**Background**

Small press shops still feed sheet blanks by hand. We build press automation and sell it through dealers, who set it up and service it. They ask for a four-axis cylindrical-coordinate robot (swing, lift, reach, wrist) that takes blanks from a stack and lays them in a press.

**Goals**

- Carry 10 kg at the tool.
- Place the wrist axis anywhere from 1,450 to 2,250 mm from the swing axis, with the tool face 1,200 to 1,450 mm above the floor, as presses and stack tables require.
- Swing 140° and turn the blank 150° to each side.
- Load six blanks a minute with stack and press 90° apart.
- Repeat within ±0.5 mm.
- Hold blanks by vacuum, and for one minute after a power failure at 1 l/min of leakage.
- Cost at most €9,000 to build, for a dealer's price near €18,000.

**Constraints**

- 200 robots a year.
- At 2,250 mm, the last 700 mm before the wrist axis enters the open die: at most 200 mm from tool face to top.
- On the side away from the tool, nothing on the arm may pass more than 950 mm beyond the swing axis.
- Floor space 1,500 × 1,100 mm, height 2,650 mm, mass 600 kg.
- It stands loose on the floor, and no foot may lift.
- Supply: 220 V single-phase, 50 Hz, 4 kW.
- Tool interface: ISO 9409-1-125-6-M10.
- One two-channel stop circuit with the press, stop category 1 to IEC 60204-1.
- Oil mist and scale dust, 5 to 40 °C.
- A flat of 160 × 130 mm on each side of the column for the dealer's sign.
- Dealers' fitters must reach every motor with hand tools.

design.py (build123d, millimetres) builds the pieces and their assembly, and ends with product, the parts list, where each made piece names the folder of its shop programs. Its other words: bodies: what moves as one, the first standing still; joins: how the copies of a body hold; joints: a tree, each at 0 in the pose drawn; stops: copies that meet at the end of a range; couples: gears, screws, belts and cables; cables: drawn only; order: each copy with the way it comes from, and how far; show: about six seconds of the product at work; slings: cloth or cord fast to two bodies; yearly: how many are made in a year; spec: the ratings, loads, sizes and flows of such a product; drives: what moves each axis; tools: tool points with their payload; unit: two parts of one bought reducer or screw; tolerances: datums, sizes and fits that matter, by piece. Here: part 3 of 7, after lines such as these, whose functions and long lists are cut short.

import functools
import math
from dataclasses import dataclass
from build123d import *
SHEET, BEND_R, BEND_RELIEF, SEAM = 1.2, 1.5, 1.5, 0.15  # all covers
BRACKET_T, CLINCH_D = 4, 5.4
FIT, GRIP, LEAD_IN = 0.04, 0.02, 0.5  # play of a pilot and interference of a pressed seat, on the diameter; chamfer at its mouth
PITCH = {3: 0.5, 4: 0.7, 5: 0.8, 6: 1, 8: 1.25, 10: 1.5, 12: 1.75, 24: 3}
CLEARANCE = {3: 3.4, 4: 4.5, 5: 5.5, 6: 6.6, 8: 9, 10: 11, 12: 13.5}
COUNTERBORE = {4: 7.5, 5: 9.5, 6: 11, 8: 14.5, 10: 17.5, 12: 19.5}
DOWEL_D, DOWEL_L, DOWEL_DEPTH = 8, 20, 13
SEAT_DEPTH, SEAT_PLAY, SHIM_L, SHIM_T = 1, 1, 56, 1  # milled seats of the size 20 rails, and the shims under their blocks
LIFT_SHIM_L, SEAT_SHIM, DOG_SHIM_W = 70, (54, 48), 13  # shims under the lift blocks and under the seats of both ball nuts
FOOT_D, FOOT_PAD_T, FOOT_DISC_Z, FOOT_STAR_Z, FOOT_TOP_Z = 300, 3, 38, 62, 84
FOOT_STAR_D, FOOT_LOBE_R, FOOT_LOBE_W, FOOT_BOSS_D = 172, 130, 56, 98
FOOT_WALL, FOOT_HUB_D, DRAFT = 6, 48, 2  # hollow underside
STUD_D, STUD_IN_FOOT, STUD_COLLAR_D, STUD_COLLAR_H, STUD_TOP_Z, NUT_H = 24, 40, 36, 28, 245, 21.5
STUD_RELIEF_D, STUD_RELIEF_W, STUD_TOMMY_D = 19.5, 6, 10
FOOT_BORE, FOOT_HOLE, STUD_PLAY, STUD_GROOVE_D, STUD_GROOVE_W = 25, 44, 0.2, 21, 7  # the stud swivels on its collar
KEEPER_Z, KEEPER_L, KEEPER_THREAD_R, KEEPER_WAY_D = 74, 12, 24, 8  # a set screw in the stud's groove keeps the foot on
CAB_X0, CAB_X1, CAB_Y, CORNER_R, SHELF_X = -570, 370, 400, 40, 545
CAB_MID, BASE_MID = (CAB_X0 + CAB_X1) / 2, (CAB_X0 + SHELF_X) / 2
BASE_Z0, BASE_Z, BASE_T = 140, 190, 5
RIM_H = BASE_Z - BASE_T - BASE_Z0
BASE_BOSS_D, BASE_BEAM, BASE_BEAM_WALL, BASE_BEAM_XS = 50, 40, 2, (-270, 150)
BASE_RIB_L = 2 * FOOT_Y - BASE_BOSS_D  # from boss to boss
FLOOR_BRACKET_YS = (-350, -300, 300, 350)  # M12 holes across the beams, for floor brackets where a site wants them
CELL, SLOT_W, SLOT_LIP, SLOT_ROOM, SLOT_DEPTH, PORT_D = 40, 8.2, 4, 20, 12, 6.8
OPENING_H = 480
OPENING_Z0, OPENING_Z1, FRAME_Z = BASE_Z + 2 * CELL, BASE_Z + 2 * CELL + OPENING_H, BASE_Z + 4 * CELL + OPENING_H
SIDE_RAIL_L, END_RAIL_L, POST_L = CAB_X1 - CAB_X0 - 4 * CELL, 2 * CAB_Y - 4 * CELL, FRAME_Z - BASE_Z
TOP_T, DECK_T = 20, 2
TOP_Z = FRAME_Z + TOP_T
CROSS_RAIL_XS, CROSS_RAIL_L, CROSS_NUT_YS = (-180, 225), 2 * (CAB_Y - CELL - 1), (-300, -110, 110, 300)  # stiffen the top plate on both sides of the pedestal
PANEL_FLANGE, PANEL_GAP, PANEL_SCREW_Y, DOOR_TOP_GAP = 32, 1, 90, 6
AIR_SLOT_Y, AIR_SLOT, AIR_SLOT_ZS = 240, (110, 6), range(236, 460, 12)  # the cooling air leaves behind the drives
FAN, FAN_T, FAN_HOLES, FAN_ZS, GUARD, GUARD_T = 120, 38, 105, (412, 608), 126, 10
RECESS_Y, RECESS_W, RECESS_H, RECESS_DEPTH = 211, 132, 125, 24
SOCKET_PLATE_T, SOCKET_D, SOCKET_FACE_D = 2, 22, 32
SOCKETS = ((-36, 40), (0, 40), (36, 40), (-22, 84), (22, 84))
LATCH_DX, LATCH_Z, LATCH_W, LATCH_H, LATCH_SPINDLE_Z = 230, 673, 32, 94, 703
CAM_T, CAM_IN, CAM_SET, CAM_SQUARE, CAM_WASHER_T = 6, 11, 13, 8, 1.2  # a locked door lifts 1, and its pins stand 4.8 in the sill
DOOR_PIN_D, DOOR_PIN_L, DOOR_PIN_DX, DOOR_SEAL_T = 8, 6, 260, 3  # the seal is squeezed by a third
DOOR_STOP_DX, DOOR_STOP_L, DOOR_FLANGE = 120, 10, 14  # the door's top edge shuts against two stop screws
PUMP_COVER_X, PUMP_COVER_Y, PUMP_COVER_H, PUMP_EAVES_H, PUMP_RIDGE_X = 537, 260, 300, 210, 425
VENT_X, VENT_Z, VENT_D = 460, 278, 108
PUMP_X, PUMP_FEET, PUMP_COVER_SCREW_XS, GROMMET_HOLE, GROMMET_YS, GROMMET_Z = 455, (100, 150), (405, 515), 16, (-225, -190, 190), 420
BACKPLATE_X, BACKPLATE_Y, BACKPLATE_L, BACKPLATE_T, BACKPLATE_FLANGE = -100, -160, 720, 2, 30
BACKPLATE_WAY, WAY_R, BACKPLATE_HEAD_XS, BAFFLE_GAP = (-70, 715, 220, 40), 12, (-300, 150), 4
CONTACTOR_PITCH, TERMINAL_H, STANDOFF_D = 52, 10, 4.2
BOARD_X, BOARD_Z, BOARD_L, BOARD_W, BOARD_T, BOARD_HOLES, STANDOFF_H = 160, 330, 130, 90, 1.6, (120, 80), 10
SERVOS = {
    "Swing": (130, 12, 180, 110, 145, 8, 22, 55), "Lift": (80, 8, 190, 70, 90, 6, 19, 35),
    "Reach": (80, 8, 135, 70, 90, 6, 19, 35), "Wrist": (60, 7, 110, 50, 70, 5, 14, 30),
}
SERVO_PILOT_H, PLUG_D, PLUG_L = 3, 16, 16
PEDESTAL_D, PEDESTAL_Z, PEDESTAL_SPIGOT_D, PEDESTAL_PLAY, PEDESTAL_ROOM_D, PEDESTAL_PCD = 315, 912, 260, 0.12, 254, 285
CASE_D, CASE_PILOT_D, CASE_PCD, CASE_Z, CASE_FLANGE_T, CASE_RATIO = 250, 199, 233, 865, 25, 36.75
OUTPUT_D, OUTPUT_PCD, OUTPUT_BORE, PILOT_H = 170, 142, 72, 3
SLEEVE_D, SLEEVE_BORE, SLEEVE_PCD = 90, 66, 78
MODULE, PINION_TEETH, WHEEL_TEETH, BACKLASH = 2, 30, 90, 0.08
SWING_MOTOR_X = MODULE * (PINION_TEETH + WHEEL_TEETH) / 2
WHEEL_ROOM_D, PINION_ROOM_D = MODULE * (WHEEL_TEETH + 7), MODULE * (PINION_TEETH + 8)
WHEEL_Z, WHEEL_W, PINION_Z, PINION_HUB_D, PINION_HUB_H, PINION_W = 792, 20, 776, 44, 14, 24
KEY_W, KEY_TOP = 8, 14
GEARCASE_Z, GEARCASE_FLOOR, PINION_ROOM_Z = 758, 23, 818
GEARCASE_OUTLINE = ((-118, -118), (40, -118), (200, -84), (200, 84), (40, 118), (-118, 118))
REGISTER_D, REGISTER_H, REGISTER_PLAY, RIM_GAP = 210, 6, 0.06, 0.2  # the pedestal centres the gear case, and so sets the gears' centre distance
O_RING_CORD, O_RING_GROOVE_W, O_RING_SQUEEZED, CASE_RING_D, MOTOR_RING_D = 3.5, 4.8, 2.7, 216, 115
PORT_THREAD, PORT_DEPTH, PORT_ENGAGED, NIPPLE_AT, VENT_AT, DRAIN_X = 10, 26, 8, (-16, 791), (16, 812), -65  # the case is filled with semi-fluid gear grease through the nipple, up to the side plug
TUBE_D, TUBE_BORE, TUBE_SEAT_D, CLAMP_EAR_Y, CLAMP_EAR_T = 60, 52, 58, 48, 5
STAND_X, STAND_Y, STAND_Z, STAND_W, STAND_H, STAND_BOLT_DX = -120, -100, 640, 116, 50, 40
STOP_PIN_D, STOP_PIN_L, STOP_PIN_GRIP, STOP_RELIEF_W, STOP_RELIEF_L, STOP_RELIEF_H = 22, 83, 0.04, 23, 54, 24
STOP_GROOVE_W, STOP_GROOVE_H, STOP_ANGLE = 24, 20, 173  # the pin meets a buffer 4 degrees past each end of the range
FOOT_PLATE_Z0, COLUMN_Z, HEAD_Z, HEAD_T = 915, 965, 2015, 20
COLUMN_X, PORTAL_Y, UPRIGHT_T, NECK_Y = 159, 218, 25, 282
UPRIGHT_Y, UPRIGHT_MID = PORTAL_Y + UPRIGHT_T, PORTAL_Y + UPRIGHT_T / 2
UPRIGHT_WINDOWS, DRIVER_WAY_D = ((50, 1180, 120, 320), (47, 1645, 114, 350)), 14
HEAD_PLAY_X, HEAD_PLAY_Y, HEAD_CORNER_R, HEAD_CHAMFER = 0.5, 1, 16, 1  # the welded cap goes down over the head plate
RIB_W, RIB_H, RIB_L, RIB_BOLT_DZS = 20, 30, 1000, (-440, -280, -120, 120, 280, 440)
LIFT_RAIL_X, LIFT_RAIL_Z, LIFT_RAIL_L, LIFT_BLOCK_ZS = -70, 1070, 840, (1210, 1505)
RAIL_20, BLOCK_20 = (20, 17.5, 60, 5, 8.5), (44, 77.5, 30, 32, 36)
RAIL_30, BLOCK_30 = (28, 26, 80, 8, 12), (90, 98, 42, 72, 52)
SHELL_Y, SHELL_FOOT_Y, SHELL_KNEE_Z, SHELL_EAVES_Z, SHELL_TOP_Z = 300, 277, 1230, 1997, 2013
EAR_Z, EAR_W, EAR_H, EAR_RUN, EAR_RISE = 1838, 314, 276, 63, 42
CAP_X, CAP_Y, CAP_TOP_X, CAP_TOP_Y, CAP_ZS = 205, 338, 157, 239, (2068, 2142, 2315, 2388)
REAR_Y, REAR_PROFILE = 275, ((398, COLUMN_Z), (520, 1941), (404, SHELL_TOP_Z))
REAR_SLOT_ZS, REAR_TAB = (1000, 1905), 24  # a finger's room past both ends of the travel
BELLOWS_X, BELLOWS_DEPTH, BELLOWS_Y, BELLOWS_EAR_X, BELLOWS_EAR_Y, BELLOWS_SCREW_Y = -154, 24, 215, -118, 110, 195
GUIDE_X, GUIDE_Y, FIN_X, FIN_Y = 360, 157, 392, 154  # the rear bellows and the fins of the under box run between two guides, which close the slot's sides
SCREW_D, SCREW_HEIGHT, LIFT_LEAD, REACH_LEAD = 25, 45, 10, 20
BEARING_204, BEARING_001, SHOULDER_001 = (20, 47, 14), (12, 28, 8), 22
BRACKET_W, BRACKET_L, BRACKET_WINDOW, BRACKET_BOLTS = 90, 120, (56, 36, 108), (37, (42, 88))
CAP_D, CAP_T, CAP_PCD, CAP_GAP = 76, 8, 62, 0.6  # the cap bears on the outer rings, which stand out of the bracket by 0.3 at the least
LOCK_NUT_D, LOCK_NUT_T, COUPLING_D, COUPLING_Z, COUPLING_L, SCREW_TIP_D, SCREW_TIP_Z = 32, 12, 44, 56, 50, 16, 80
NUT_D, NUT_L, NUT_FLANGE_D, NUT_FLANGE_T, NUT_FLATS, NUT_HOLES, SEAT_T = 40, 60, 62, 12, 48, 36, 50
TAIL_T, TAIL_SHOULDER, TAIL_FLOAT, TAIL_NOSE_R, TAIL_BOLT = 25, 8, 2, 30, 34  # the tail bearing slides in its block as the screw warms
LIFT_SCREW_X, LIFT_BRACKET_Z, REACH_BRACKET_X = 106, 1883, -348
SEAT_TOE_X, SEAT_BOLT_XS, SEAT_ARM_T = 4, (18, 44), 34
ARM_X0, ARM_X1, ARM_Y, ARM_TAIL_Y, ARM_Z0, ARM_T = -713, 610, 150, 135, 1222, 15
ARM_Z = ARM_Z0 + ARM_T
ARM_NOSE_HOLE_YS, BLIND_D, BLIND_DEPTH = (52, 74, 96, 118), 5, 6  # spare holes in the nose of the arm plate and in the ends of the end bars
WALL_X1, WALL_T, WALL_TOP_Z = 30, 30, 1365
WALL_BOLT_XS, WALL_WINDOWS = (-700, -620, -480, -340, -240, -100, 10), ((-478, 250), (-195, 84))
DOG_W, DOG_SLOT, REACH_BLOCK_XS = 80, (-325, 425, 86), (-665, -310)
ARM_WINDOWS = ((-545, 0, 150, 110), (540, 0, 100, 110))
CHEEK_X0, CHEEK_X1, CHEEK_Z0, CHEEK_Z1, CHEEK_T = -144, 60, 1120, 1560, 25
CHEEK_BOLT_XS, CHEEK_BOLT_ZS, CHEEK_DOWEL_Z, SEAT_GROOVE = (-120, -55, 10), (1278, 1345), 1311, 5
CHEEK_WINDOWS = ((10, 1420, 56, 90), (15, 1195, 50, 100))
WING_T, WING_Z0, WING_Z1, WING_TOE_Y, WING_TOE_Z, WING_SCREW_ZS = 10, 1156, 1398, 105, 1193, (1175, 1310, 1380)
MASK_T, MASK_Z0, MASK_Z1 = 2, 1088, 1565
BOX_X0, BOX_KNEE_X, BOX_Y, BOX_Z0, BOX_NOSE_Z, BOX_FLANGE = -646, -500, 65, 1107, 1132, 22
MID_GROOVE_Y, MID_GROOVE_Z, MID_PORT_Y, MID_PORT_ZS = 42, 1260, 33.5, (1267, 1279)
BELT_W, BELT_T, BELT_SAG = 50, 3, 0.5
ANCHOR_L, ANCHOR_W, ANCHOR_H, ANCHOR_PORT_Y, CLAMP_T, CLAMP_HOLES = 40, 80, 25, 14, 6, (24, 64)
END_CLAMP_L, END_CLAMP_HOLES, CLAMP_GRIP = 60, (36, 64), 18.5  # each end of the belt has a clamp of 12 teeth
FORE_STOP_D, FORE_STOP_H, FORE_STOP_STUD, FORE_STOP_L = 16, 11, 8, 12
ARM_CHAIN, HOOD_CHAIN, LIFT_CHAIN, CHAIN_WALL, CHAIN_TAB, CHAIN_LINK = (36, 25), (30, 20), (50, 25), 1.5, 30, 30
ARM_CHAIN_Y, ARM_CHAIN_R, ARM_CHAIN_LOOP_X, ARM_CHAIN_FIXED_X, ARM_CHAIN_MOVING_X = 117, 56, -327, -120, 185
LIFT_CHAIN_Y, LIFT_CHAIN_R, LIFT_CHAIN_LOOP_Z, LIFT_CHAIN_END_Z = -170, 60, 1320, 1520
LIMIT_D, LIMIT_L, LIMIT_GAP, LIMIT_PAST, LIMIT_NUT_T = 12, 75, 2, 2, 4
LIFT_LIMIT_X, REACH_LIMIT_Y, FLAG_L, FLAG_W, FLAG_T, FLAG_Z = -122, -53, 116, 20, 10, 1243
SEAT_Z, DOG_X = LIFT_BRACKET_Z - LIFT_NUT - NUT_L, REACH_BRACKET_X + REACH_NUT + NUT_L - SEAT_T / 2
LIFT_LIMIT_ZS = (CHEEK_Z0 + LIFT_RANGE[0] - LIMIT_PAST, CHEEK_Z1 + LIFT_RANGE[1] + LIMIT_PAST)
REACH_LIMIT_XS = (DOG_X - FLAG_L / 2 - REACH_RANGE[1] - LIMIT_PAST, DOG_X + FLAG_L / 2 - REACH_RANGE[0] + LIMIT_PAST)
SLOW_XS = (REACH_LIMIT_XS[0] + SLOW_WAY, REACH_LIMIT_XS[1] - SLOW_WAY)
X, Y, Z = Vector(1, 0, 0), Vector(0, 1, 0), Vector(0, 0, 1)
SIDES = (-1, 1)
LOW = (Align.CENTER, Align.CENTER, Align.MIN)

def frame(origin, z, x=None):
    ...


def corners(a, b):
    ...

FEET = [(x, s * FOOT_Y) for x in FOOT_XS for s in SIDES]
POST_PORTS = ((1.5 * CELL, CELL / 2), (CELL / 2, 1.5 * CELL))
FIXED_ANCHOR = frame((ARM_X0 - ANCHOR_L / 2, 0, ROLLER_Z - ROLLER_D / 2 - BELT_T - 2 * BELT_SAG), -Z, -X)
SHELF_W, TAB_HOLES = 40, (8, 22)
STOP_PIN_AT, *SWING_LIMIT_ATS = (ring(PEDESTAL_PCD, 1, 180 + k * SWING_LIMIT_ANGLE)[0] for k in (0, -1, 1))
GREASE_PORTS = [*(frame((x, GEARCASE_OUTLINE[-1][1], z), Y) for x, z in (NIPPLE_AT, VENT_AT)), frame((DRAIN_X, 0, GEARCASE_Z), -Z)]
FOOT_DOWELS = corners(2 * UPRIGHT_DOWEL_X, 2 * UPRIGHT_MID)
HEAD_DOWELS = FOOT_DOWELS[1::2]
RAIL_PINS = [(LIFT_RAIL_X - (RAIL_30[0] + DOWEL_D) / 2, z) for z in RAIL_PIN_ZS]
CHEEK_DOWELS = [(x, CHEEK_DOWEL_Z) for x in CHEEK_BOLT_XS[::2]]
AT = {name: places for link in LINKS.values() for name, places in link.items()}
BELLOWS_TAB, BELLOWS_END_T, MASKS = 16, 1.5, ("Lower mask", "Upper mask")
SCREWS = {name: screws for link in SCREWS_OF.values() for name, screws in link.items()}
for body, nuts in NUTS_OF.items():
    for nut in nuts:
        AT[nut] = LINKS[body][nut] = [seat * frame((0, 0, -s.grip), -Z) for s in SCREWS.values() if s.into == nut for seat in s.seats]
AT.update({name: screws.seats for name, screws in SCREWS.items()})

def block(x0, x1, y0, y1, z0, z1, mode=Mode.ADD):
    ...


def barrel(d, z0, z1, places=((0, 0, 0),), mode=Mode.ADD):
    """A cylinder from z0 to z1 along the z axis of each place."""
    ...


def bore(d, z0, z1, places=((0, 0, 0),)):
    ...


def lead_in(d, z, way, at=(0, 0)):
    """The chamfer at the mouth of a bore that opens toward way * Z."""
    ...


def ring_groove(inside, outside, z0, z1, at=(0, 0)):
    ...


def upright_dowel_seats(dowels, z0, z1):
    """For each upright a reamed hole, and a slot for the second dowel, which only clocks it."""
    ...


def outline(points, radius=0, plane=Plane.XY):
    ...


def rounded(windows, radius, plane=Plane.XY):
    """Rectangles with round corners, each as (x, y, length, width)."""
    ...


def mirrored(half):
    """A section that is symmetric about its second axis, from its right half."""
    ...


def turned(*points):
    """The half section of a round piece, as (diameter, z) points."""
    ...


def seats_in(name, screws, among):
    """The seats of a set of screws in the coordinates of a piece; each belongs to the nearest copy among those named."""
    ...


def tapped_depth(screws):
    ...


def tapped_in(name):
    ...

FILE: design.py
def screw_holes(name, alike=()):
    """Clearance holes, counterbores and tapped holes for all screws that meet this piece; alike are the pieces that share those screws with it."""
    for screws in SCREWS.values():
        passed = screws.through + screws.clinched
        if name in passed:
            places = seats_in(name, screws, [n for n in passed if n == name or n in alike])
            if places:
                bore(CLINCH_D if name in screws.clinched else CLEARANCE[screws.d], -screws.grip, 0, places)
            if places and screws.sunk and name == screws.through[0]:
                bore(COUNTERBORE[screws.d], 0, screws.sunk, places)
    for screws, places in tapped_in(name):
        bore(screws.d, -screws.grip - tapped_depth(screws), -screws.grip, places)


def threads_of(name):
    """The tapped holes of a bought piece."""
    found = [thread(False, s.d, (at * Pos(0, 0, -s.grip)).position, (at * Pos(0, 0, -s.grip - tapped_depth(s))).position) for s, places in tapped_in(name) for at in places]
    return [hole for k, hole in enumerate(found) if hole not in found[:k]]


def thread(male, d, start, end, pitch=None):
    return {"male": male, "d": d, "pitch": pitch or PITCH[d], "from": [round(v, 3) for v in start], "to": [round(v, 3) for v in end]}


def rim(facet):
    return list(zip(facet, facet[1:] + facet[:1]))


def normal_of(facet):
    return sum((a.cross(b) for a, b in rim(facet)), Vector()).normalized()


def common_edge(a, b, other):
    """The edge of the other facet that lies along a-b, if there is one."""
    way = (b - a).normalized()
    for c, d in rim(other):
        low, high = sorted(((c - a).dot(way), (d - a).dot(way)))
        if max((p - a).cross(way).length for p in (c, d)) < 1e-3 and min(high, (b - a).length) - max(low, 0) > 1:
            return c, d
    return None


def folded(facets, inward, meets=(), t=SHEET, r=BEND_R):
    """Bent sheet through the corners of its outer skin. Each facet is bent from the first one that shares an edge with it, and inward points into the metal of the first.
    Other common edges, and those with the facets of neighbouring pieces in meets, are corner seams."""
    facets, meets = ([[Vector(p) for p in f] for f in group] for group in (facets, meets))
    if normal_of(facets[0]).dot(inward) > 0:
        facets[0].reverse()
    parent = {}
    for k, facet in enumerate(facets[1:], 1):
        parent[k], way, (c, d) = next((j, b - a, e) for j in range(k) for a, b in rim(facets[j]) if (e := common_edge(a, b, facet)))
        if (d - c).dot(way) > 0:
            facet.reverse()
    plates, hinges = [], {}
    for k, facet in enumerate(facets):
        n, lines = normal_of(facet), []
        for i, (a, b) in enumerate(rim(facet)):
            way, back = (b - a).normalized(), 0
            for j, other in enumerate(facets + meets):
                if j != k and (edge := common_edge(a, b, other)):
                    leaves = normal_of(other).cross(edge[1] - edge[0]).normalized()
                    half = math.acos(max(-1, min(1, leaves.dot(way.cross(n))))) / 2
                    inside = t * (leaves.dot(n) < 0)
                    if parent.get(k) == j or parent.get(j) == k:
                        back, hinges[k, j] = (r + inside) * math.tan(half), (i, math.degrees(2 * half), inside)
                    else:
                        back = max(back, inside * math.tan(half) + (SEAM if j < len(facets) else 0))
            lines.append((a - way.cross(n) * back, way))
        plates.append([p + u * ((q - p).cross(v).dot(n) / u.cross(v).dot(n)) for (p, u), (q, v) in zip(lines[-1:] + lines, lines)])
    solids = [Solid.extrude(Face(Wire.make_polygon(plate)), -normal_of(plate) * t) for plate in plates]
    for k, j in parent.items():
        (i, angle, inside), n = hinges[j, k], normal_of(facets[j])
        a, b = rim(plates[j])[i]
        way = (b - a).normalized()
        low, high = sorted((p - a).dot(way) for p in rim(plates[k])[hinges[k, j][0]])
        shallow = [side for (owner, _), (side, turn, _) in hinges.items() if owner == j and turn < 15]  # a bend that meets a shallow one stops short of it
        start, end = (BEND_RELIEF * ((i + s) % len(plates[j]) in shallow) for s in SIDES)
        p, q = a + way * max(low, start), a + way * min(high, (b - a).length - end)
        axis = Axis(p - n * (r + t), way) if inside else Axis(p + n * r, -way)
        solids.append(Solid.revolve(Face(Wire.make_polygon([p, q, q - n * t, p - n * t])), angle, axis))
    return solids


def strip(points):
    """Facets between pairs of corners, one after the other."""
    return [[a, b, d, c] for (a, b), (c, d) in zip(points, points[1:])]


def across(profile, y0, y1):
    """Facets that run along y through (x, z) points."""
    return strip([((x, y0, z), (x, y1, z)) for x, z in profile])


def along(profile, x0, x1):
    """Facets that run along x through (y, z) points."""
    return strip([((x0, y, z), (x1, y, z)) for y, z in profile])


def flap(a, b, way):
    return [a, b, Vector(b) + way, Vector(a) + way]


def gear_outline(teeth):
    """Involute teeth of 20 degrees, one of them on +x."""
    pitch_r = MODULE * teeth / 2
    base, root, tip = pitch_r * math.cos(math.radians(20)), pitch_r - 1.25 * MODULE, pitch_r + MODULE

    def flank(r, k, side):
        involute = [math.tan(a) - a for a in (math.radians(20), math.acos(min(1, base / r)))]
        angle = 2 * math.pi * k / teeth + side * ((math.pi * MODULE / 2 - BACKLASH) / (2 * pitch_r) + involute[0] - involute[1])
        return r * math.cos(angle), r * math.sin(angle)

    start = max(base, root)
    with BuildSketch() as sketch:
        with BuildLine():
            for k in range(teeth):
                for side in SIDES:
                    Spline(*[flank(start + (tip - start) * f, k, side) for f in (0, 0.15, 0.4, 0.7, 1)])
                    if root < start:
                        Line(flank(root, k, side), flank(start, k, side))
                Line(flank(tip, k, -1), flank(tip, k, 1))
                Line(flank(root, k, 1), flank(root, k + 1, -1))
        make_face()
    return sketch.sketch


def slotted(cells, points, voids):
    """A frame profile: its outline, cells as (centre, angles of their slots, corners that are hollow), and further hollows."""
    slot = mirrored([(SLOT_W / 2, CELL / 2 + 1), (SLOT_W / 2, CELL / 2 - SLOT_LIP), (SLOT_ROOM / 2, CELL / 2 - SLOT_LIP), (SLOT_ROOM / 2, CELL / 2 - 7), (5, CELL / 2 - SLOT_DEPTH)])
    with BuildSketch() as sketch:
        add(points)
        for centre, angles, hollow in cells:
            with Locations(*[Pos(*centre) * Rot(0, 0, a - 90) for a in angles]):
                Polygon(*slot, align=None, mode=Mode.SUBTRACT)
            with Locations(centre):
                Circle(PORT_D / 2, mode=Mode.SUBTRACT)
                with Locations(*[(15 * i, 15 * j) for i, j in hollow]):
                    Rectangle(6, 6, mode=Mode.SUBTRACT)
        add(voids, mode=Mode.SUBTRACT)
    return sketch.sketch


def u_band(radius, height, ends):
    """The side view of a cable chain: a loop round the origin and two runs toward +x."""
    far = 2 * max(ends)
    with BuildSketch() as sketch:
        with Locations((far / 2, 0)):
            SlotCenterToCenter(far, 2 * radius + height)
            SlotCenterToCenter(far, 2 * radius - height, mode=Mode.SUBTRACT)
        for side, end in zip(SIDES, ends):
            with Locations((end, side * radius)):
                Rectangle(2 * far, 2 * radius, align=(Align.MIN, Align.CENTER), mode=Mode.SUBTRACT)
    return sketch.sketch


# ---------------------------------------------------------------- feet and base


def foot_outside(stock=0):
    """The outside of the foot as cast, with stock on its boss."""
    slope = math.tan(math.radians(DRAFT))
    with BuildSketch(Plane.XY.offset(FOOT_DISC_Z)) as star:
        Circle(FOOT_STAR_D / 2)
        with PolarLocations(0, 2, 0, 180):
            Rectangle(2 * FOOT_LOBE_R, FOOT_LOBE_W)
        fillet(star.vertices(), 8)
    with BuildPart() as part:
        with Locations((0, 0, FOOT_PAD_T)):
            Cone(FOOT_D / 2, FOOT_D / 2 - slope * (FOOT_DISC_Z - FOOT_PAD_T), FOOT_DISC_Z - FOOT_PAD_T, align=LOW)
        fillet(part.edges().sort_by(Axis.Z)[-1], 3)
        extrude(star.sketch, FOOT_STAR_Z - FOOT_DISC_Z, taper=DRAFT)
        with Locations((0, 0, FOOT_STAR_Z)):
            Cone(FOOT_BOSS_D / 2, FOOT_BOSS_D / 2 - slope * (FOOT_TOP_Z + stock - FOOT_STAR_Z), FOOT_TOP_Z + stock - FOOT_STAR_Z, align=LOW)
        for z, reach in ((FOOT_STAR_Z, FOOT_BOSS_D), (FOOT_DISC_Z, 2 * FOOT_LOBE_R)):
            fillet([e for e in part.edges().filter_by_position(Axis.Z, z - 0.01, z + 0.01) if e.bounding_box().max.X < reach / 2 + 1 and e.bounding_box().min.X > -reach / 2 - 1], 3)
    return part.part


def foot_hollow():
    hollow, dome, low, high = FOOT_D - 2 * FOOT_WALL - 4, FOOT_STAR_D - 2 * FOOT_WALL - 2, FOOT_DISC_Z - FOOT_WALL, FOOT_STAR_Z - FOOT_WALL
    room = [(FOOT_HUB_D - 4, 0), (hollow, 0), (hollow - 3, low), (dome, low), (dome - 3, high), (FOOT_HUB_D, high)]
    with BuildPart() as part:
        revolve(outline([(d / 2, z) for d, z in room], 2.5, Plane.XZ), Axis.Z)
        with BuildSketch(Plane.XY.offset(low - 3)) as lobes:
            with PolarLocations(FOOT_LOBE_R - FOOT_WALL - 30, 4):
                RectangleRounded(60, FOOT_LOBE_W - 2 * FOOT_WALL, 6)
        with BuildPart(mode=Mode.PRIVATE) as pockets:
            extrude(lobes.sketch, high - low + 2, taper=DRAFT)
            fillet(pockets.edges().group_by(Axis.Z)[-1], 2.5)
        add(pockets.part)
    return part.part


def make_foot():
    with BuildPart() as part:
        add(foot_outside())
        add(foot_hollow(), mode=Mode.SUBTRACT)
        bore(FOOT_BORE, FOOT_TOP_Z - FOOT_HOLE, FOOT_TOP_Z)
        bore(6, 0, KEEPER_THREAD_R, [frame((0, 0, KEEPER_Z), Y)])
        bore(KEEPER_WAY_D, KEEPER_THREAD_R, FOOT_BOSS_D, [frame((0, 0, KEEPER_Z), Y)])
    return part.part


def make_foot_pad():
    with BuildPart() as part:
        barrel(FOOT_D - 2, 0, FOOT_PAD_T)
    return part.part


def make_levelling_stud():
    top, tip, spigot = STUD_TOP_Z - FOOT_TOP_Z, STUD_D - 4, FOOT_BORE - STUD_PLAY
    low, high = (KEEPER_Z - FOOT_TOP_Z + s * STUD_GROOVE_W / 2 for s in SIDES)
    with BuildPart() as part:
        revolve(turned((0, -STUD_IN_FOOT), (spigot - 2, -STUD_IN_FOOT), (spigot, 1 - STUD_IN_FOOT), (spigot, low), (STUD_GROOVE_D, low), (STUD_GROOVE_D, high), (spigot, high), (spigot, 0), (STUD_COLLAR_D, 0),
                       (STUD_COLLAR_D, STUD_COLLAR_H), (STUD_RELIEF_D, STUD_COLLAR_H), (STUD_RELIEF_D, STUD_COLLAR_H + STUD_RELIEF_W), (STUD_D, STUD_COLLAR_H + STUD_RELIEF_W),
                       (STUD_D, top - 2), (tip, top), (0, top)), Axis.Z)
        bore(STUD_TOMMY_D, -STUD_COLLAR_D, STUD_COLLAR_D, [frame((0, 0, STUD_COLLAR_H / 2), X)])  # for a tommy bar
    return part.part


def make_base_plate():
    with BuildPart() as part:
        extrude(rounded([(0, 0, SHELF_X - CAB_X0, 2 * CAB_Y)], CORNER_R), BASE_T)
        bore(STUD_D + 2, 0, BASE_T, [(x - BASE_MID, y, 0) for x, y in FEET])
        screw_holes("Base plate")
    return part.part


def make_base_rim():
    length = SHELF_X - CAB_X0
    with BuildPart() as part:
        with BuildSketch():
            RectangleRounded(length, 2 * CAB_Y, CORNER_R)
            RectangleRounded(length - 2 * BASE_T, 2 * CAB_Y - 2 * BASE_T, CORNER_R - BASE_T, mode=Mode.SUBTRACT)
            Rectangle(length, 2 * CAB_Y, align=(Align.MAX, Align.CENTER), mode=Mode.SUBTRACT)
        extrude(amount=RIM_H)
    return part.part


def make_base_beam():
    with BuildPart() as part:
        with BuildSketch(Plane.XZ):
            RectangleRounded(BASE_BEAM, BASE_BEAM, 2 * BASE_BEAM_WALL)
            RectangleRounded(BASE_BEAM - 2 * BASE_BEAM_WALL, BASE_BEAM - 2 * BASE_BEAM_WALL, BASE_BEAM_WALL, mode=Mode.SUBTRACT)
        extrude(amount=CAB_Y - BASE_T - 2, both=True)
        bore(CLEARANCE[12], -BASE_BEAM, BASE_BEAM, [frame((0, y, 0), X) for y in FLOOR_BRACKET_YS])
    return part.part


def make_base_boss():
    with BuildPart() as part:
        barrel(BASE_BOSS_D, 0, RIM_H)
        bore(STUD_D, 0, RIM_H)
    return part.part


def make_base_rib():
    with BuildPart() as part:
        Box(BASE_T, BASE_RIB_L, RIM_H, align=LOW)
    return part.part


# ---------------------------------------------------------------- cabinet


def make_corner_post():
    with BuildSketch() as shape:
        Polygon((CELL, 0), (2 * CELL, 0), (2 * CELL, CELL), (CELL, CELL), align=None)
        Polygon((0, CELL), (CELL, CELL), (CELL, 2 * CELL), (0, 2 * CELL), align=None)
        with Locations((CELL, CELL)):
            Circle(CORNER_R)
        Rectangle(CELL, CELL, align=Align.MIN, mode=Mode.SUBTRACT)
    with BuildSketch() as hollow:
        with Locations((CELL, CELL)):
            Circle(CORNER_R - 2.5)
        with Locations((CELL + 3, CELL + 3)):
            Rectangle(CELL, CELL, align=Align.MIN, mode=Mode.INTERSECT)
        with Locations((POST_PORTS[0][0], CELL - 3), (CELL - 3, POST_PORTS[1][1])):
            Circle(9, mode=Mode.ADD)
    cells = [(POST_PORTS[0], (0, 180, 270), ((1, -1), (-1, -1), (1, 1))), (POST_PORTS[1], (90, 180, 270), ((-1, 1), (-1, -1), (1, 1)))]
    with BuildPart() as part:
        extrude(slotted(cells, shape.sketch, hollow.sketch), POST_L)
        screw_holes("Corner post")
    return part.part


def make_frame_rail(length):
    cells = [((0, s * CELL / 2), (0, 180, 90 * s), ((1, s), (-1, s))) for s in SIDES]
    hollow = outline(mirrored([(6, -13), (14, -7.5), (17.5, -7.5), (17.5, 7.5), (14, 7.5), (6, 13)]))
    with BuildPart() as part:
        extrude(slotted(cells, rounded([(0, 0, CELL, 2 * CELL)], 2), hollow), length / 2, both=True)
    return part.part


def make_side_rail():
    return make_frame_rail(SIDE_RAIL_L)


def make_end_rail():
    return make_frame_rail(END_RAIL_L)


def make_cross_rail():
    return make_frame_rail(CROSS_RAIL_L)


def make_top_plate():
    with BuildPart() as part:
        extrude(rounded([(CAB_MID, 0, CAB_X1 - CAB_X0, 2 * CAB_Y)], CORNER_R), TOP_T)
        bore(PEDESTAL_SPIGOT_D, 0, TOP_T)
        lead_in(PEDESTAL_SPIGOT_D, TOP_T, 1)
        bore(LIMIT_D, 0, TOP_T, SWING_LIMIT_ATS)
        screw_holes("Top plate")
    return part.part


def make_deck():
    with BuildPart() as part:
        extrude(rounded([(CAB_MID, 0, CAB_X1 - CAB_X0 - 2, 2 * CAB_Y - 2)], CORNER_R - 1), DECK_T)
        bore(PEDESTAL_D + 3, 0, DECK_T)
        screw_holes("Deck")
    return part.part


def make_front_panel():
    y, foot, deep = END_RAIL_L / 2 - PANEL_GAP, RECESS_Y - RECESS_W / 2 - 6, X * PANEL_FLANGE
    sill = [(0, s * RECESS_Y + u * RECESS_W / 2, z) for s in SIDES for u, z in ((-1, 0), (-1, RECESS_H), (1, RECESS_H), (1, 0))]
    top = OPENING_H - PANEL_GAP / 2
    a, b, c, d = (0, -y, 0), (0, y, 0), (0, y, top), (0, -y, top)
    with BuildPart() as part:
        add(folded([[a, *sill, b, c, d], flap(c, d, deep), flap((0, -foot, 0), (0, foot, 0), deep), flap(b, c, deep), flap(d, a, deep)], X))
        bore(FAN - 6, 0, SHEET, [frame((0, 0, z - OPENING_Z0), X) for z in FAN_ZS])
        screw_holes("Front panel")
    return part.part


def make_rear_panel():
    y, z0, z1 = END_RAIL_L / 2 - PANEL_GAP, PANEL_GAP / 2, OPENING_H - PANEL_GAP / 2
    with BuildPart() as part:
        add(folded(strip([((x, v, z0), (x, v, z1)) for x, v in ((PANEL_FLANGE / 2, -y), (0, -y), (0, y), (PANEL_FLANGE / 2, y))]), Y))
        bore(GROMMET_HOLE, -SHEET, 0, [AT["Rear panel"][0].inverse() * at for at in AT["Rear grommet"]])
        with Locations(*[frame((0, AIR_SLOT_Y, z), X, Y) for z in AIR_SLOT_ZS]):
            Box(*AIR_SLOT, 4 * SHEET, mode=Mode.SUBTRACT)
        screw_holes("Rear panel")
    return part.part


def make_socket_recess():
    y, top, deep = RECESS_W / 2 + SHEET, RECESS_H + SHEET, -X * RECESS_DEPTH
    a, b, c, d = ((RECESS_DEPTH, v, z) for v, z in ((-y, 0.3), (y, 0.3), (y, top), (-y, top)))
    with BuildPart() as part:
        add(folded([[a, b, c, d], flap(b, c, deep), flap(d, a, deep), flap(c, d, deep)], -X))
        bore(SOCKET_FACE_D - 1, 0, SHEET, [frame((RECESS_DEPTH - SHEET, u, z), X) for u, z in SOCKETS])
        screw_holes("Socket recess")
    return part.part


def make_socket_plate():
    with BuildPart() as part:
        extrude(rounded([(0, RECESS_H / 2, RECESS_W - 5, RECESS_H - 5)], 3), SOCKET_PLATE_T)
        bore(SOCKET_D + 0.4, 0, SOCKET_PLATE_T, SOCKETS)
        screw_holes("Socket plate")
    return part.part

def make_door():
    x, top = SIDE_RAIL_L / 2 - 2 * PANEL_GAP, OPENING_H - DOOR_TOP_GAP
    a, b, c, d = (-x, 0, 0), (x, 0, 0), (x, 0, top), (-x, 0, top)
    with BuildPart() as part:
        add(folded([[a, b, c, d], flap(a, b, Y * PANEL_FLANGE), flap(b, c, Y * DOOR_FLANGE), flap(c, d, Y * (CELL - FORE_STOP_D) / 2), flap(d, a, Y * DOOR_FLANGE)], Y))
        extrude(rounded([(s * LATCH_DX, LATCH_Z - OPENING_Z0, LATCH_W - 6, LATCH_H - 6) for s in SIDES], 3, Plane.XZ), -SHEET, mode=Mode.SUBTRACT)
        bore(DOOR_PIN_D, 0, SHEET, [(s * DOOR_PIN_DX, CELL / 2, 0) for s in SIDES])
    return part.part


def make_latch_cam():  # keyed on the square of the latch; reaches into the slot of the top rail
    reach, way = OPENING_Z1 + CAM_IN - LATCH_SPINDLE_Z, CAM_SQUARE + 0.4
    with BuildPart() as part:
        extrude(rounded([(0, (reach - 12) / 2, 24, reach + 12)], 8), CAM_T)
        extrude(rounded([(0, CAM_SET / 2, way, way + CAM_SET)], 0.5), CAM_T, mode=Mode.SUBTRACT)
    return part.part


def make_pump_cover():
    back, ridge, y = CAB_X1 + 2 - PUMP_COVER_X, PUMP_RIDGE_X - PUMP_COVER_X, PUMP_COVER_Y
    profile = [(0, SHEET), (0, PUMP_EAVES_H), (ridge, PUMP_COVER_H), (back, PUMP_COVER_H)]
    roof = across(profile, -y, y)
    ends = [[(x, s * y, z) for x, z in (*profile, (back, SHEET))] for s in SIDES]
    feet = [flap((back + 10, s * y, SHEET), (-10, s * y, SHEET), s * Y * 26) for s in SIDES]
    with BuildPart() as part:
        add(folded([roof[0], *ends, *roof[1:], *feet], -X))
        bore(VENT_D, -y, y, [frame((VENT_X - PUMP_COVER_X, 0, VENT_Z - BASE_Z), Y)])
        screw_holes("Pump cover")
    return part.part


def make_backplate():  # its tongue reaches the rear panel, so that the fans' air goes round the front edge and along the drives
    x, z, length, width = BACKPLATE_WAY
    end, tongue, sill, lintel = BACKPLATE_L / 2, CAB_X1 - BAFFLE_GAP - BACKPLATE_X, 2 * CELL + BAFFLE_GAP, POST_L - 2 * CELL - BAFFLE_GAP
    a, b, c, d = (rail - BACKPLATE_X + s * (CELL + BAFFLE_GAP) / 2 for rail in CROSS_RAIL_XS for s in SIDES)
    face = [(-end, 0), (end, 0), (end, sill), (tongue, sill), (tongue, lintel), (tongue - CELL, lintel), (tongue - CELL, POST_L - BAFFLE_GAP), (d, POST_L - BAFFLE_GAP),
            (d, lintel), (c, lintel), (c, POST_L), (b, POST_L), (b, lintel), (a, lintel), (a, POST_L), (-end, POST_L)]
    flanges = [flap((u, 0, v), (w, 0, v), Y * BACKPLATE_FLANGE) for u, w, v in ((-end, end, 0), (-end, a, POST_L), (b, c, POST_L))]
    with BuildPart() as part:
        add(folded([[(u, 0, v) for u, v in face], *flanges], Y, t=BACKPLATE_T, r=2))
        extrude(rounded([(x - BACKPLATE_X, z - BASE_Z, length, width)], WAY_R, Plane.XZ), -BACKPLATE_T, mode=Mode.SUBTRACT)
        bore(STANDOFF_D, 0, BACKPLATE_T, [AT["Backplate"][0].inverse() * at for at in AT["Board standoff"]])
        bore(5, 0, BACKPLATE_T, [AT["Backplate"][0].inverse() * AT["Earth stud"][0]])
        screw_holes("Backplate")
    return part.part


def make_relay_board():  # switches the lift brake, the vacuum valve and the two press interlocks
    with BuildPart() as part:
        extrude(rounded([(0, 0, BOARD_L, BOARD_W)], 3), BOARD_T)
        bore(3.2, 0, BOARD_T, corners(*BOARD_HOLES))
    return part.part


# ---------------------------------------------------------------- swing


def make_pedestal():
    top, seat, spigot, c = PEDESTAL_Z - TOP_Z, CASE_Z - TOP_Z, PEDESTAL_SPIGOT_D - PEDESTAL_PLAY, LEAD_IN
    register, face, lip = REGISTER_D - REGISTER_PLAY, RIM_GAP - TOP_T, -TOP_T - REGISTER_H
    with BuildPart() as part:
        revolve(turned((CASE_PILOT_D, lip), (register - 2 * c, lip), (register, lip + c), (register, face), (spigot - 2 * c, face), (spigot, face + c), (spigot, 0), (PEDESTAL_D, 0), (PEDESTAL_D, top - 1),
                       (PEDESTAL_D - 2, top), (PEDESTAL_ROOM_D, top), (PEDESTAL_ROOM_D, seat), (CASE_PILOT_D + 2 * c, seat), (CASE_PILOT_D, seat - c)), Axis.Z)
        with BuildSketch(Plane.XY.offset(top)), Locations(STOP_PIN_AT):  # room for the stop pin to bend
            SlotOverall(STOP_RELIEF_L, STOP_RELIEF_W, rotation=90)
        extrude(amount=-STOP_RELIEF_H, mode=Mode.SUBTRACT)
        bore(STOP_PIN_D, 0, top, [STOP_PIN_AT])
        bore(LIMIT_D + 1, 0, top, SWING_LIMIT_ATS)
        screw_holes("Pedestal")
    return part.part


def make_swing_stop_pin():  # pressed in until it stands on the top plate
    with BuildPart() as part:
        barrel(STOP_PIN_D + STOP_PIN_GRIP, 0, STOP_PIN_L)
        chamfer(part.edges().filter_by(GeomType.CIRCLE), 2 * LEAD_IN)
    return part.part


def make_gear_case():  # shut by an O-ring against the pedestal and another against the motor
    height, motor = FRAME_Z - GEARCASE_Z, (SWING_MOTOR_X, 0)
    with BuildPart() as part:
        extrude(outline(GEARCASE_OUTLINE, 18), height)
        bore(WHEEL_ROOM_D, GEARCASE_FLOOR, height)
        bore(REGISTER_D, height - REGISTER_H - 1, height)
        lead_in(REGISTER_D, height, 1)
        ring_groove(CASE_RING_D, CASE_RING_D + 2 * O_RING_GROOVE_W, height + RIM_GAP - O_RING_SQUEEZED, height)
        bore(PINION_ROOM_D, 0, PINION_ROOM_Z - GEARCASE_Z, [motor])
        bore(SERVOS["Swing"][3], 0, SERVO_PILOT_H + 1, [motor])
        lead_in(SERVOS["Swing"][3], 0, -1, motor)
        ring_groove(MOTOR_RING_D, MOTOR_RING_D + 2 * O_RING_GROOVE_W, 0, O_RING_SQUEEZED, motor)
        bore(TUBE_SEAT_D, 0, GEARCASE_FLOOR)
        bore(PORT_THREAD, -PORT_DEPTH, 0, [Pos(0, 0, -GEARCASE_Z) * at for at in GREASE_PORTS])
        screw_holes("Gear case")
    return part.part


def make_cable_tube():
    top, seat = FOOT_PLATE_Z0 - GEARCASE_Z, TUBE_SEAT_D + 0.09
    with BuildPart() as part:
        revolve(turned((TUBE_BORE + 2, 0), (seat - 1, 0), (seat, 1.5), (seat, GEARCASE_FLOOR), (TUBE_D, GEARCASE_FLOOR), (TUBE_D, top - 2), (TUBE_D - 1.5, top), (TUBE_BORE + 2, top),
                       (TUBE_BORE, top - 1), (TUBE_BORE, 1)), Axis.Z)
    return part.part


def make_swing_pinion():
    shaft, top = SERVOS["Swing"][6], PINION_HUB_H + PINION_W
    with BuildPart() as part:
        barrel(PINION_HUB_D, 0, PINION_HUB_H)
        extrude(Plane.XY.offset(PINION_HUB_H) * gear_outline(PINION_TEETH), PINION_W, dir=Z)
        bore(shaft, 0, top)
        lead_in(shaft, 0, -1)
        block(0, KEY_TOP + 0.3, -KEY_W / 2, KEY_W / 2, 0, top, Mode.SUBTRACT)  # DIN 6885 keyway, 8 x 7
        bore(6, 0, PINION_HUB_D, [frame((0, 0, PINION_HUB_H / 2), X)])
    return part.part


def make_swing_wheel():
    with BuildPart() as part:
        extrude(gear_outline(WHEEL_TEETH), WHEEL_W, dir=Z)
        bore(SLEEVE_BORE - 2, 0, WHEEL_W)
        bore(SLEEVE_D, WHEEL_W - PILOT_H, WHEEL_W)
        lead_in(SLEEVE_D, WHEEL_W, 1)
        screw_holes("Swing wheel")
    return part.part


def make_cable_stand():
    back = BACKPLATE_Y + BACKPLATE_T - STAND_Y
    with BuildPart() as part:
        add(folded(along([(CLAMP_EAR_Y, 0), (back, 0), (back, -STAND_H)], -STAND_W / 2, STAND_W / 2), -Z, t=BRACKET_T, r=BRACKET_T))
        bore(TUBE_BORE + 4, -BRACKET_T, 0)
        screw_holes("Cable stand")
    return part.part


# ---------------------------------------------------------------- column


def make_foot_plate():
    height = COLUMN_Z - FOOT_PLATE_Z0
    with BuildPart() as part:
        extrude(rounded([(0, 0, 2 * COLUMN_X, 2 * UPRIGHT_Y)], 2), height)
        with BuildSketch():  # the stop pin runs in this groove
            with BuildLine(mode=Mode.PRIVATE) as way:
                CenterArc((0, 0), PEDESTAL_PCD / 2, 180 - STOP_ANGLE, 2 * STOP_ANGLE)
            SlotArc(way.wire(), STOP_GROOVE_W)
        extrude(amount=STOP_GROOVE_H, dir=Z, mode=Mode.SUBTRACT)
        bore(OUTPUT_BORE, 0, height)
        bore(OUTPUT_D, 0, PILOT_H)
        lead_in(OUTPUT_D, 0, -1)
        upright_dowel_seats(FOOT_DOWELS, height - DOWEL_DEPTH, height)
        screw_holes("Foot plate")
    return part.part


def make_upright():
    height = HEAD_Z - COLUMN_Z

    def through(d, points):
        bore(d, -UPRIGHT_T, UPRIGHT_T, [frame((x, 0, z - COLUMN_Z), Y) for x, z in points])

    with BuildPart() as part:
        block(-COLUMN_X, COLUMN_X, -UPRIGHT_T / 2, UPRIGHT_T / 2, 0, height)
        extrude(rounded([(x, z - COLUMN_Z, w, h) for x, z, w, h in UPRIGHT_WINDOWS], 30, Plane.XZ), UPRIGHT_T, both=True, mode=Mode.SUBTRACT)
        through(LIMIT_D, [(LIFT_LIMIT_X, z) for z in LIFT_LIMIT_ZS])
        through(DOWEL_D - GRIP, RAIL_PINS)
        through(DRIVER_WAY_D, [(LIFT_RAIL_X + x, middle + z) for middle in LIFT_BLOCK_ZS for x, z in corners(*BLOCK_30[3:])])  # the blocks are tightened on their rails through these
        bore(DOWEL_D - GRIP, -DOWEL_DEPTH, DOWEL_DEPTH, [(x, 0, z) for x, _ in HEAD_DOWELS for z in (0, height)])
        screw_holes("Upright")
    return part.part


def make_column_rib():
    with BuildPart() as part:
        Box(RIB_L, RIB_W, RIB_H, align=LOW)
        screw_holes("Column rib")
    return part.part


def make_head_plate():
    motor = SERVOS["Lift"][0] + 8
    with BuildPart() as part:
        extrude(rounded([(-HEAD_PLAY_X / 2, 0, 2 * COLUMN_X - HEAD_PLAY_X, 2 * (NECK_Y - HEAD_PLAY_Y))], HEAD_CORNER_R), HEAD_T)
        chamfer(part.edges().group_by(Axis.Z)[-1], HEAD_CHAMFER)
        upright_dowel_seats(HEAD_DOWELS, 0, HEAD_T)
        extrude(rounded([(LIFT_SCREW_X, PORTAL_Y - SCREW_HEIGHT, motor, motor), (20, -40, 210, 290)], 11), HEAD_T, mode=Mode.SUBTRACT)
        screw_holes("Head plate")
    return part.part


def make_screw_bracket():  # carries the thrust bearings and the motor of a ball screw
    width, z0, z1 = BRACKET_WINDOW
    _, outside, bearing_w = BEARING_204
    with BuildPart() as part:
        block(-BRACKET_W / 2, BRACKET_W / 2, -SCREW_HEIGHT, SCREW_HEIGHT, CAP_GAP, BRACKET_L)
        extrude(rounded([(0, (z0 + z1) / 2, width, z1 - z0)], 10.5, Plane.XZ.offset(SCREW_HEIGHT)), -SCREW_HEIGHT - width / 2 + 2, mode=Mode.SUBTRACT)
        bore(outside, 0, 2 * bearing_w)
        lead_in(outside, CAP_GAP, -1)
        bore(outside - 13, 0, z0 + 2)
        bore(COUPLING_D + 2, z1 - 6, BRACKET_L)
        bore(SERVOS["Lift"][3], BRACKET_L - SERVO_PILOT_H - 1, BRACKET_L)
        lead_in(SERVOS["Lift"][3], BRACKET_L, 1)
        screw_holes("Lift bracket")
    return part.part


def make_bearing_cap():
    with BuildPart() as part:
        barrel(CAP_D, 0, CAP_T)
        bore(SCREW_D + 7, 0, CAP_T)
        screw_holes("Lift bearing cap")
    return part.part


def make_tail_block():
    with BuildPart() as part:
        extrude(outline(mirrored([(BRACKET_W / 2, SCREW_HEIGHT), (BRACKET_W / 2, -8), (20, -TAIL_NOSE_R)]), 3), TAIL_T, dir=Z)
        bore(SCREW_D + 7, 0, TAIL_T)
        bore(BEARING_204[1], 0, TAIL_T - TAIL_SHOULDER + TAIL_FLOAT)
        lead_in(BEARING_204[1], 0, -1)
        screw_holes("Lift tail block")
    return part.part


def make_lift_nut_seat():  # its arm lies on a shim in the groove of the cheek, and finds its place along the groove
    face = ARM_Y + CHEEK_T - SEAT_GROOVE + SHIM_T - PORTAL_Y + SCREW_HEIGHT
    toe, back = SEAT_TOE_X - LIFT_SCREW_X, face + SEAT_GROOVE + SEAT_ARM_T
    with BuildPart() as part:
        extrude(outline([(-30, -27), (32, -27), (32, back), (toe, back), (toe, face), (-30, face)], 8.5), SEAT_T, dir=Z)
        bore(NUT_D, 0, SEAT_T)
        lead_in(NUT_D, 0, -1)
        screw_holes("Lift nut seat")
    return part.part


def make_reach_dog():  # straddles the lower run of the doubling belt
    top, gap = MID_GROOVE_Z - SHIM_T - ARM_Z0 + SCREW_HEIGHT, BELT_W / 2 + 2
    with BuildPart() as part:
        extrude(outline(mirrored([(26, -28), (DOG_W / 2, 20), (DOG_W / 2, top)])), SEAT_T, dir=Z)
        extrude(rounded([(0, top, 2 * gap, 48)], 8.5), SEAT_T, mode=Mode.SUBTRACT)
        bore(NUT_D, 0, SEAT_T)
        lead_in(NUT_D, 0, -1)
        screw_holes("Reach dog")
    return part.part


def make_reach_flag():
    with BuildPart() as part:
        Box(FLAG_L, FLAG_W, FLAG_T)
        screw_holes("Reach flag")
    return part.part


def make_lift_chain_bracket():
    corner = [(-90, 0), (BRACKET_T, 0), (BRACKET_T, PORTAL_Y + LIFT_CHAIN_Y + LIFT_CHAIN[0] / 2)]
    with BuildPart() as part:
        add(folded(strip([((x, y, -SHELF_W / 2 - 2), (x, y, SHELF_W / 2)) for x, y in corner]), Y, t=BRACKET_T, r=BRACKET_T))
        screw_holes("Lift chain bracket")
    return part.part


def make_side_shell():
    x, lip = COLUMN_X + SHEET, SHELL_Y - PORTAL_Y
    profile = [(SHELL_Y - SHELL_FOOT_Y, 0), (0, SHELL_KNEE_Z - COLUMN_Z), (0, SHELL_EAVES_Z - COLUMN_Z), (SHELL_Y - NECK_Y - SHEET, SHELL_TOP_Z - COLUMN_Z - 1)]
    lower, upper, eaves = along(profile, -x, x)
    flanges = [[(s * x, y, z) for y, z in (*profile, (lip, profile[-1][1]), (lip, 0))] for s in SIDES]
    with BuildPart() as part:
        add(folded([upper, lower, eaves, *flanges], Y))
        screw_holes("Side shell")
    return part.part


def make_shell_ear():
    foot = SHEET * math.cos(math.atan2(EAR_RISE, EAR_RUN))
    levels = [[(i * (EAR_W / 2 - run), j * (EAR_H / 2 - run), foot + rise) for i, j in ((-1, -1), (1, -1), (1, 1), (-1, 1))] for run, rise in ((EAR_RUN, EAR_RISE), (0, 0))]
    with BuildPart() as part:
        add(folded([levels[0], *([a, b, d, c] for (a, b), (c, d) in zip(*map(rim, levels)))], -Z))
    return part.part


def cap_facets():
    """The crown's flat, and for each of the four sides its neck, lower slope, band and upper slope."""
    neck, band = (COLUMN_X + SHEET, NECK_Y + SHEET), (CAP_X, CAP_Y)
    levels = [[(i * x, j * y, z - SHELL_TOP_Z) for i, j in ((-1, 1), (-1, -1), (1, -1), (1, 1))] for (x, y), z in zip((neck, neck, band, band, (CAP_TOP_X, CAP_TOP_Y)), (SHELL_TOP_Z, *CAP_ZS))]
    return levels[-1], [strip([rim(level)[k] for level in levels]) for k in range(4)]


def make_cap_face():
    _, sides = cap_facets()
    with BuildPart() as part:
        add(folded(sides[0][2::-1], X, [sides[0][3], *sides[1], *sides[3]]))
        screw_holes("Cap face")
    return part.part


def make_cap_side():
    _, sides = cap_facets()
    with BuildPart() as part:
        add(folded(sides[1][2::-1], Y, [sides[1][3], *sides[0], *sides[2]]))
    return part.part


def make_cap_crown():
    flat, sides = cap_facets()
    with BuildPart() as part:
        add(folded([flat, *(side[3] for side in sides)], -Z, [side[2] for side in sides]))
    return part.part


def rear_profile():
    return [(x, z - COLUMN_Z) for x, z in ((COLUMN_X + SHEET, COLUMN_Z), *REAR_PROFILE, (COLUMN_X + 2 * SHEET, SHELL_TOP_Z))]


def make_rear_housing_back():
    profile, tab = rear_profile(), PORTAL_Y - 10
    floor, back, slope, roof = across(profile, -REAR_Y, REAR_Y)
    tabs = [flap((x, -tab, z), (x, tab, z), s * Z * REAR_TAB) for s, (x, z) in zip(SIDES, (profile[0], profile[-1]))]
    foot, head = (Vector(x, 0, z) for x, z in profile[1:3])
    low, high = (foot + (head - foot) * ((z - COLUMN_Z) / head.Z) for z in REAR_SLOT_ZS)
    with BuildPart() as part:
        add(folded([back, floor, slope, roof, *tabs], -X, [[(x, s * REAR_Y, z) for x, z in profile] for s in SIDES]))
        way = rounded([(0, 0, 2 * ARM_TAIL_Y + 16, (high - low).length)], 6, Plane((low + high) / 2, x_dir=Y, z_dir=Y.cross(head - foot)))  # the tail of the arm rises in it
        extrude(way, 2 * SHEET, both=True, mode=Mode.SUBTRACT)
        screw_holes("Rear housing back")
    return part.part


def make_rear_housing_side():
    profile = rear_profile()
    with BuildPart() as part:
        add(folded([[(x, -SHEET / 2, z) for x, z in profile]], Y, across(profile, -SHEET / 2, REAR_Y)))
    return part.part


def make_rear_guide():
    with BuildPart() as part:
        with BuildSketch(Plane.XZ) as inside:
            Polygon(*rear_profile(), align=None)
            offset(amount=-SHEET, kind=Kind.INTERSECTION)
            fillet(inside.vertices(), BEND_R + 0.5)
            Rectangle(2 * GUIDE_X, 2 * HEAD_Z, mode=Mode.SUBTRACT)
        extrude(amount=SHEET / 2, both=True)
    return part.part


# ---------------------------------------------------------------- carriage and fixed arm


def make_cheek():
    with BuildPart() as part:
        block(CHEEK_X0, CHEEK_X1, -CHEEK_T / 2, CHEEK_T / 2, 0, CHEEK_Z1 - CHEEK_Z0)
        extrude(rounded([(x, z - CHEEK_Z0, w, h) for x, z, w, h in CHEEK_WINDOWS], 15, Plane.XZ), CHEEK_T, both=True, mode=Mode.SUBTRACT)
        groove = rounded([(CHEEK_X1, SEAT_Z + SEAT_T / 2 - CHEEK_Z0, 2 * (CHEEK_X1 - SEAT_TOE_X + 10), SEAT_T + 0.1)], 8.5, Plane.XZ.offset(-CHEEK_T / 2))
        extrude(groove, SEAT_GROOVE, mode=Mode.SUBTRACT)
        bore(DOWEL_D - GRIP, -CHEEK_T, CHEEK_T, [frame((x, 0, z - CHEEK_Z0), Y) for x, z in CHEEK_DOWELS])  # reamed together with the arm wall
        screw_holes("Cheek")
    return part.part


def make_wing():
    edge, toe, toe_top = BELLOWS_Y - ARM_Y, WING_TOE_Y - ARM_Y, ARM_Z0 - 1 - WING_Z0
    points = [(2, 0), (edge, 0), (edge, WING_Z1 - WING_Z0), (2, WING_Z1 - WING_Z0), (2, toe_top - 4), (toe, toe_top - 4), (toe, WING_TOE_Z - WING_Z0), (2, WING_TOE_Z - WING_Z0)]
    with BuildPart() as part:
        extrude(outline(points, 3), WING_T / 2, both=True)
        screw_holes("Wing")
    return part.part


def make_upper_mask():
    low = WING_Z1 + 0.5 - MASK_Z1
    with BuildPart() as part:
        extrude(outline(mirrored([(BELLOWS_Y, 0), (BELLOWS_Y, low), (ARM_Y, low), (ARM_Y, -20)]), 2, Plane.YZ), MASK_T, dir=-X)
        screw_holes("Upper mask", MASKS)
    return part.part


def make_lower_mask():
    high, sill = WING_Z0 - 0.5 - MASK_Z0, BOX_Z0 - 2 - MASK_Z0
    with BuildPart() as part:
        extrude(outline(mirrored([(BELLOWS_Y, 0), (BELLOWS_Y, high), (BOX_Y + 2, high), (BOX_Y + 2, sill)]), 2, Plane.YZ), MASK_T, dir=-X)
        screw_holes("Lower mask", MASKS)
    return part.part


def make_arm_plate():
    x0, x1, width = DOG_SLOT
    half = [(ARM_X0, ARM_Y), (WALL_X1, ARM_Y), (WALL_X1 + 25, ARM_TAIL_Y), (ARM_X1, ARM_TAIL_Y)]
    with BuildPart() as part:
        extrude(outline(half + [(x, -y) for x, y in reversed(half)]), ARM_T, dir=Z)
        fillet([edge for edge in part.edges().filter_by(Axis.Z) if ARM_X0 < edge.center().X < ARM_X1], 20)
        extrude(rounded([((x0 + x1) / 2, 0, x1 - x0, width), *ARM_WINDOWS], 9), ARM_T, mode=Mode.SUBTRACT)
        bore(LIMIT_D, 0, ARM_T, [(x, REACH_LIMIT_Y) for x in REACH_LIMIT_XS + SLOW_XS])
        bore(BLIND_D, 0, BLIND_DEPTH, [frame((ARM_X0, s * y, ARM_T / 2), X) for s in SIDES for y in ARM_NOSE_HOLE_YS])
        screw_holes("Arm plate")
    return part.part


def make_arm_wall():
    with BuildPart() as part:
        block(ARM_X0, WALL_X1, -WALL_T / 2, WALL_T / 2, 0, WALL_TOP_Z - ARM_Z)
        extrude(rounded([(x, 68, length, 76) for x, length in WALL_WINDOWS], 15, Plane.XZ), WALL_T, both=True, mode=Mode.SUBTRACT)
        bore(DOWEL_D - GRIP, -WALL_T, WALL_T, [frame((x, 0, z - ARM_Z), Y) for x, z in CHEEK_DOWELS])
        screw_holes("Arm wall")
    return part.part


def shim(name, length, width):  # ground to suit at assembly
    with BuildPart() as part:
        extrude(rounded([(0, 0, length, width)], 2), SHIM_T)
        screw_holes(name)
    return part.part


def make_block_shim():  # lets the two rails of a stage run free
    return shim("Reach shim", SHIM_L, BLOCK_20[0])


def make_lift_shim():  # fits the carriage to the distance between the lift rails
    return shim("Lift shim", LIFT_SHIM_L, BLOCK_30[0])


def make_nut_seat_shim():  # sets the lift's nut in line with its screw
    return shim("Nut seat shim", *SEAT_SHIM)


def make_dog_shim():  # sets the reach's nut in line with its screw
    return shim("Dog shim", SEAT_T, DOG_SHIM_W)


def make_fixed_belt_anchor():
    with BuildPart() as part:
        Box(ANCHOR_L, ANCHOR_W, ANCHOR_H, align=LOW)
        block(ANCHOR_L / 2 - 2 * END_CLAMP_L, 0, -ANCHOR_W / 2, ANCHOR_W / 2, 0, FIXED_ANCHOR.position.Z - ARM_Z)  # the tongue lies on the arm plate
        screw_holes("Fixed belt anchor")
    return part.part


def make_moving_belt_anchor():
    with BuildPart() as part:
        Box(ANCHOR_L, ANCHOR_W, ANCHOR_H, align=LOW)
        screw_holes("Moving belt anchor")
    return part.part


def chain_shelf(name, drop, reach):
    with BuildPart() as part:
        add(folded(along([(0, -drop), (0, 0), (reach, 0)], -SHELF_W / 2, SHELF_W / 2), Y, t=BRACKET_T, r=BRACKET_T))
        screw_holes(name)
    return part.part


def make_arm_chain_bracket():
    return chain_shelf("Arm chain bracket", 50, ARM_Y - ARM_CHAIN_Y + ARM_CHAIN[0] / 2)
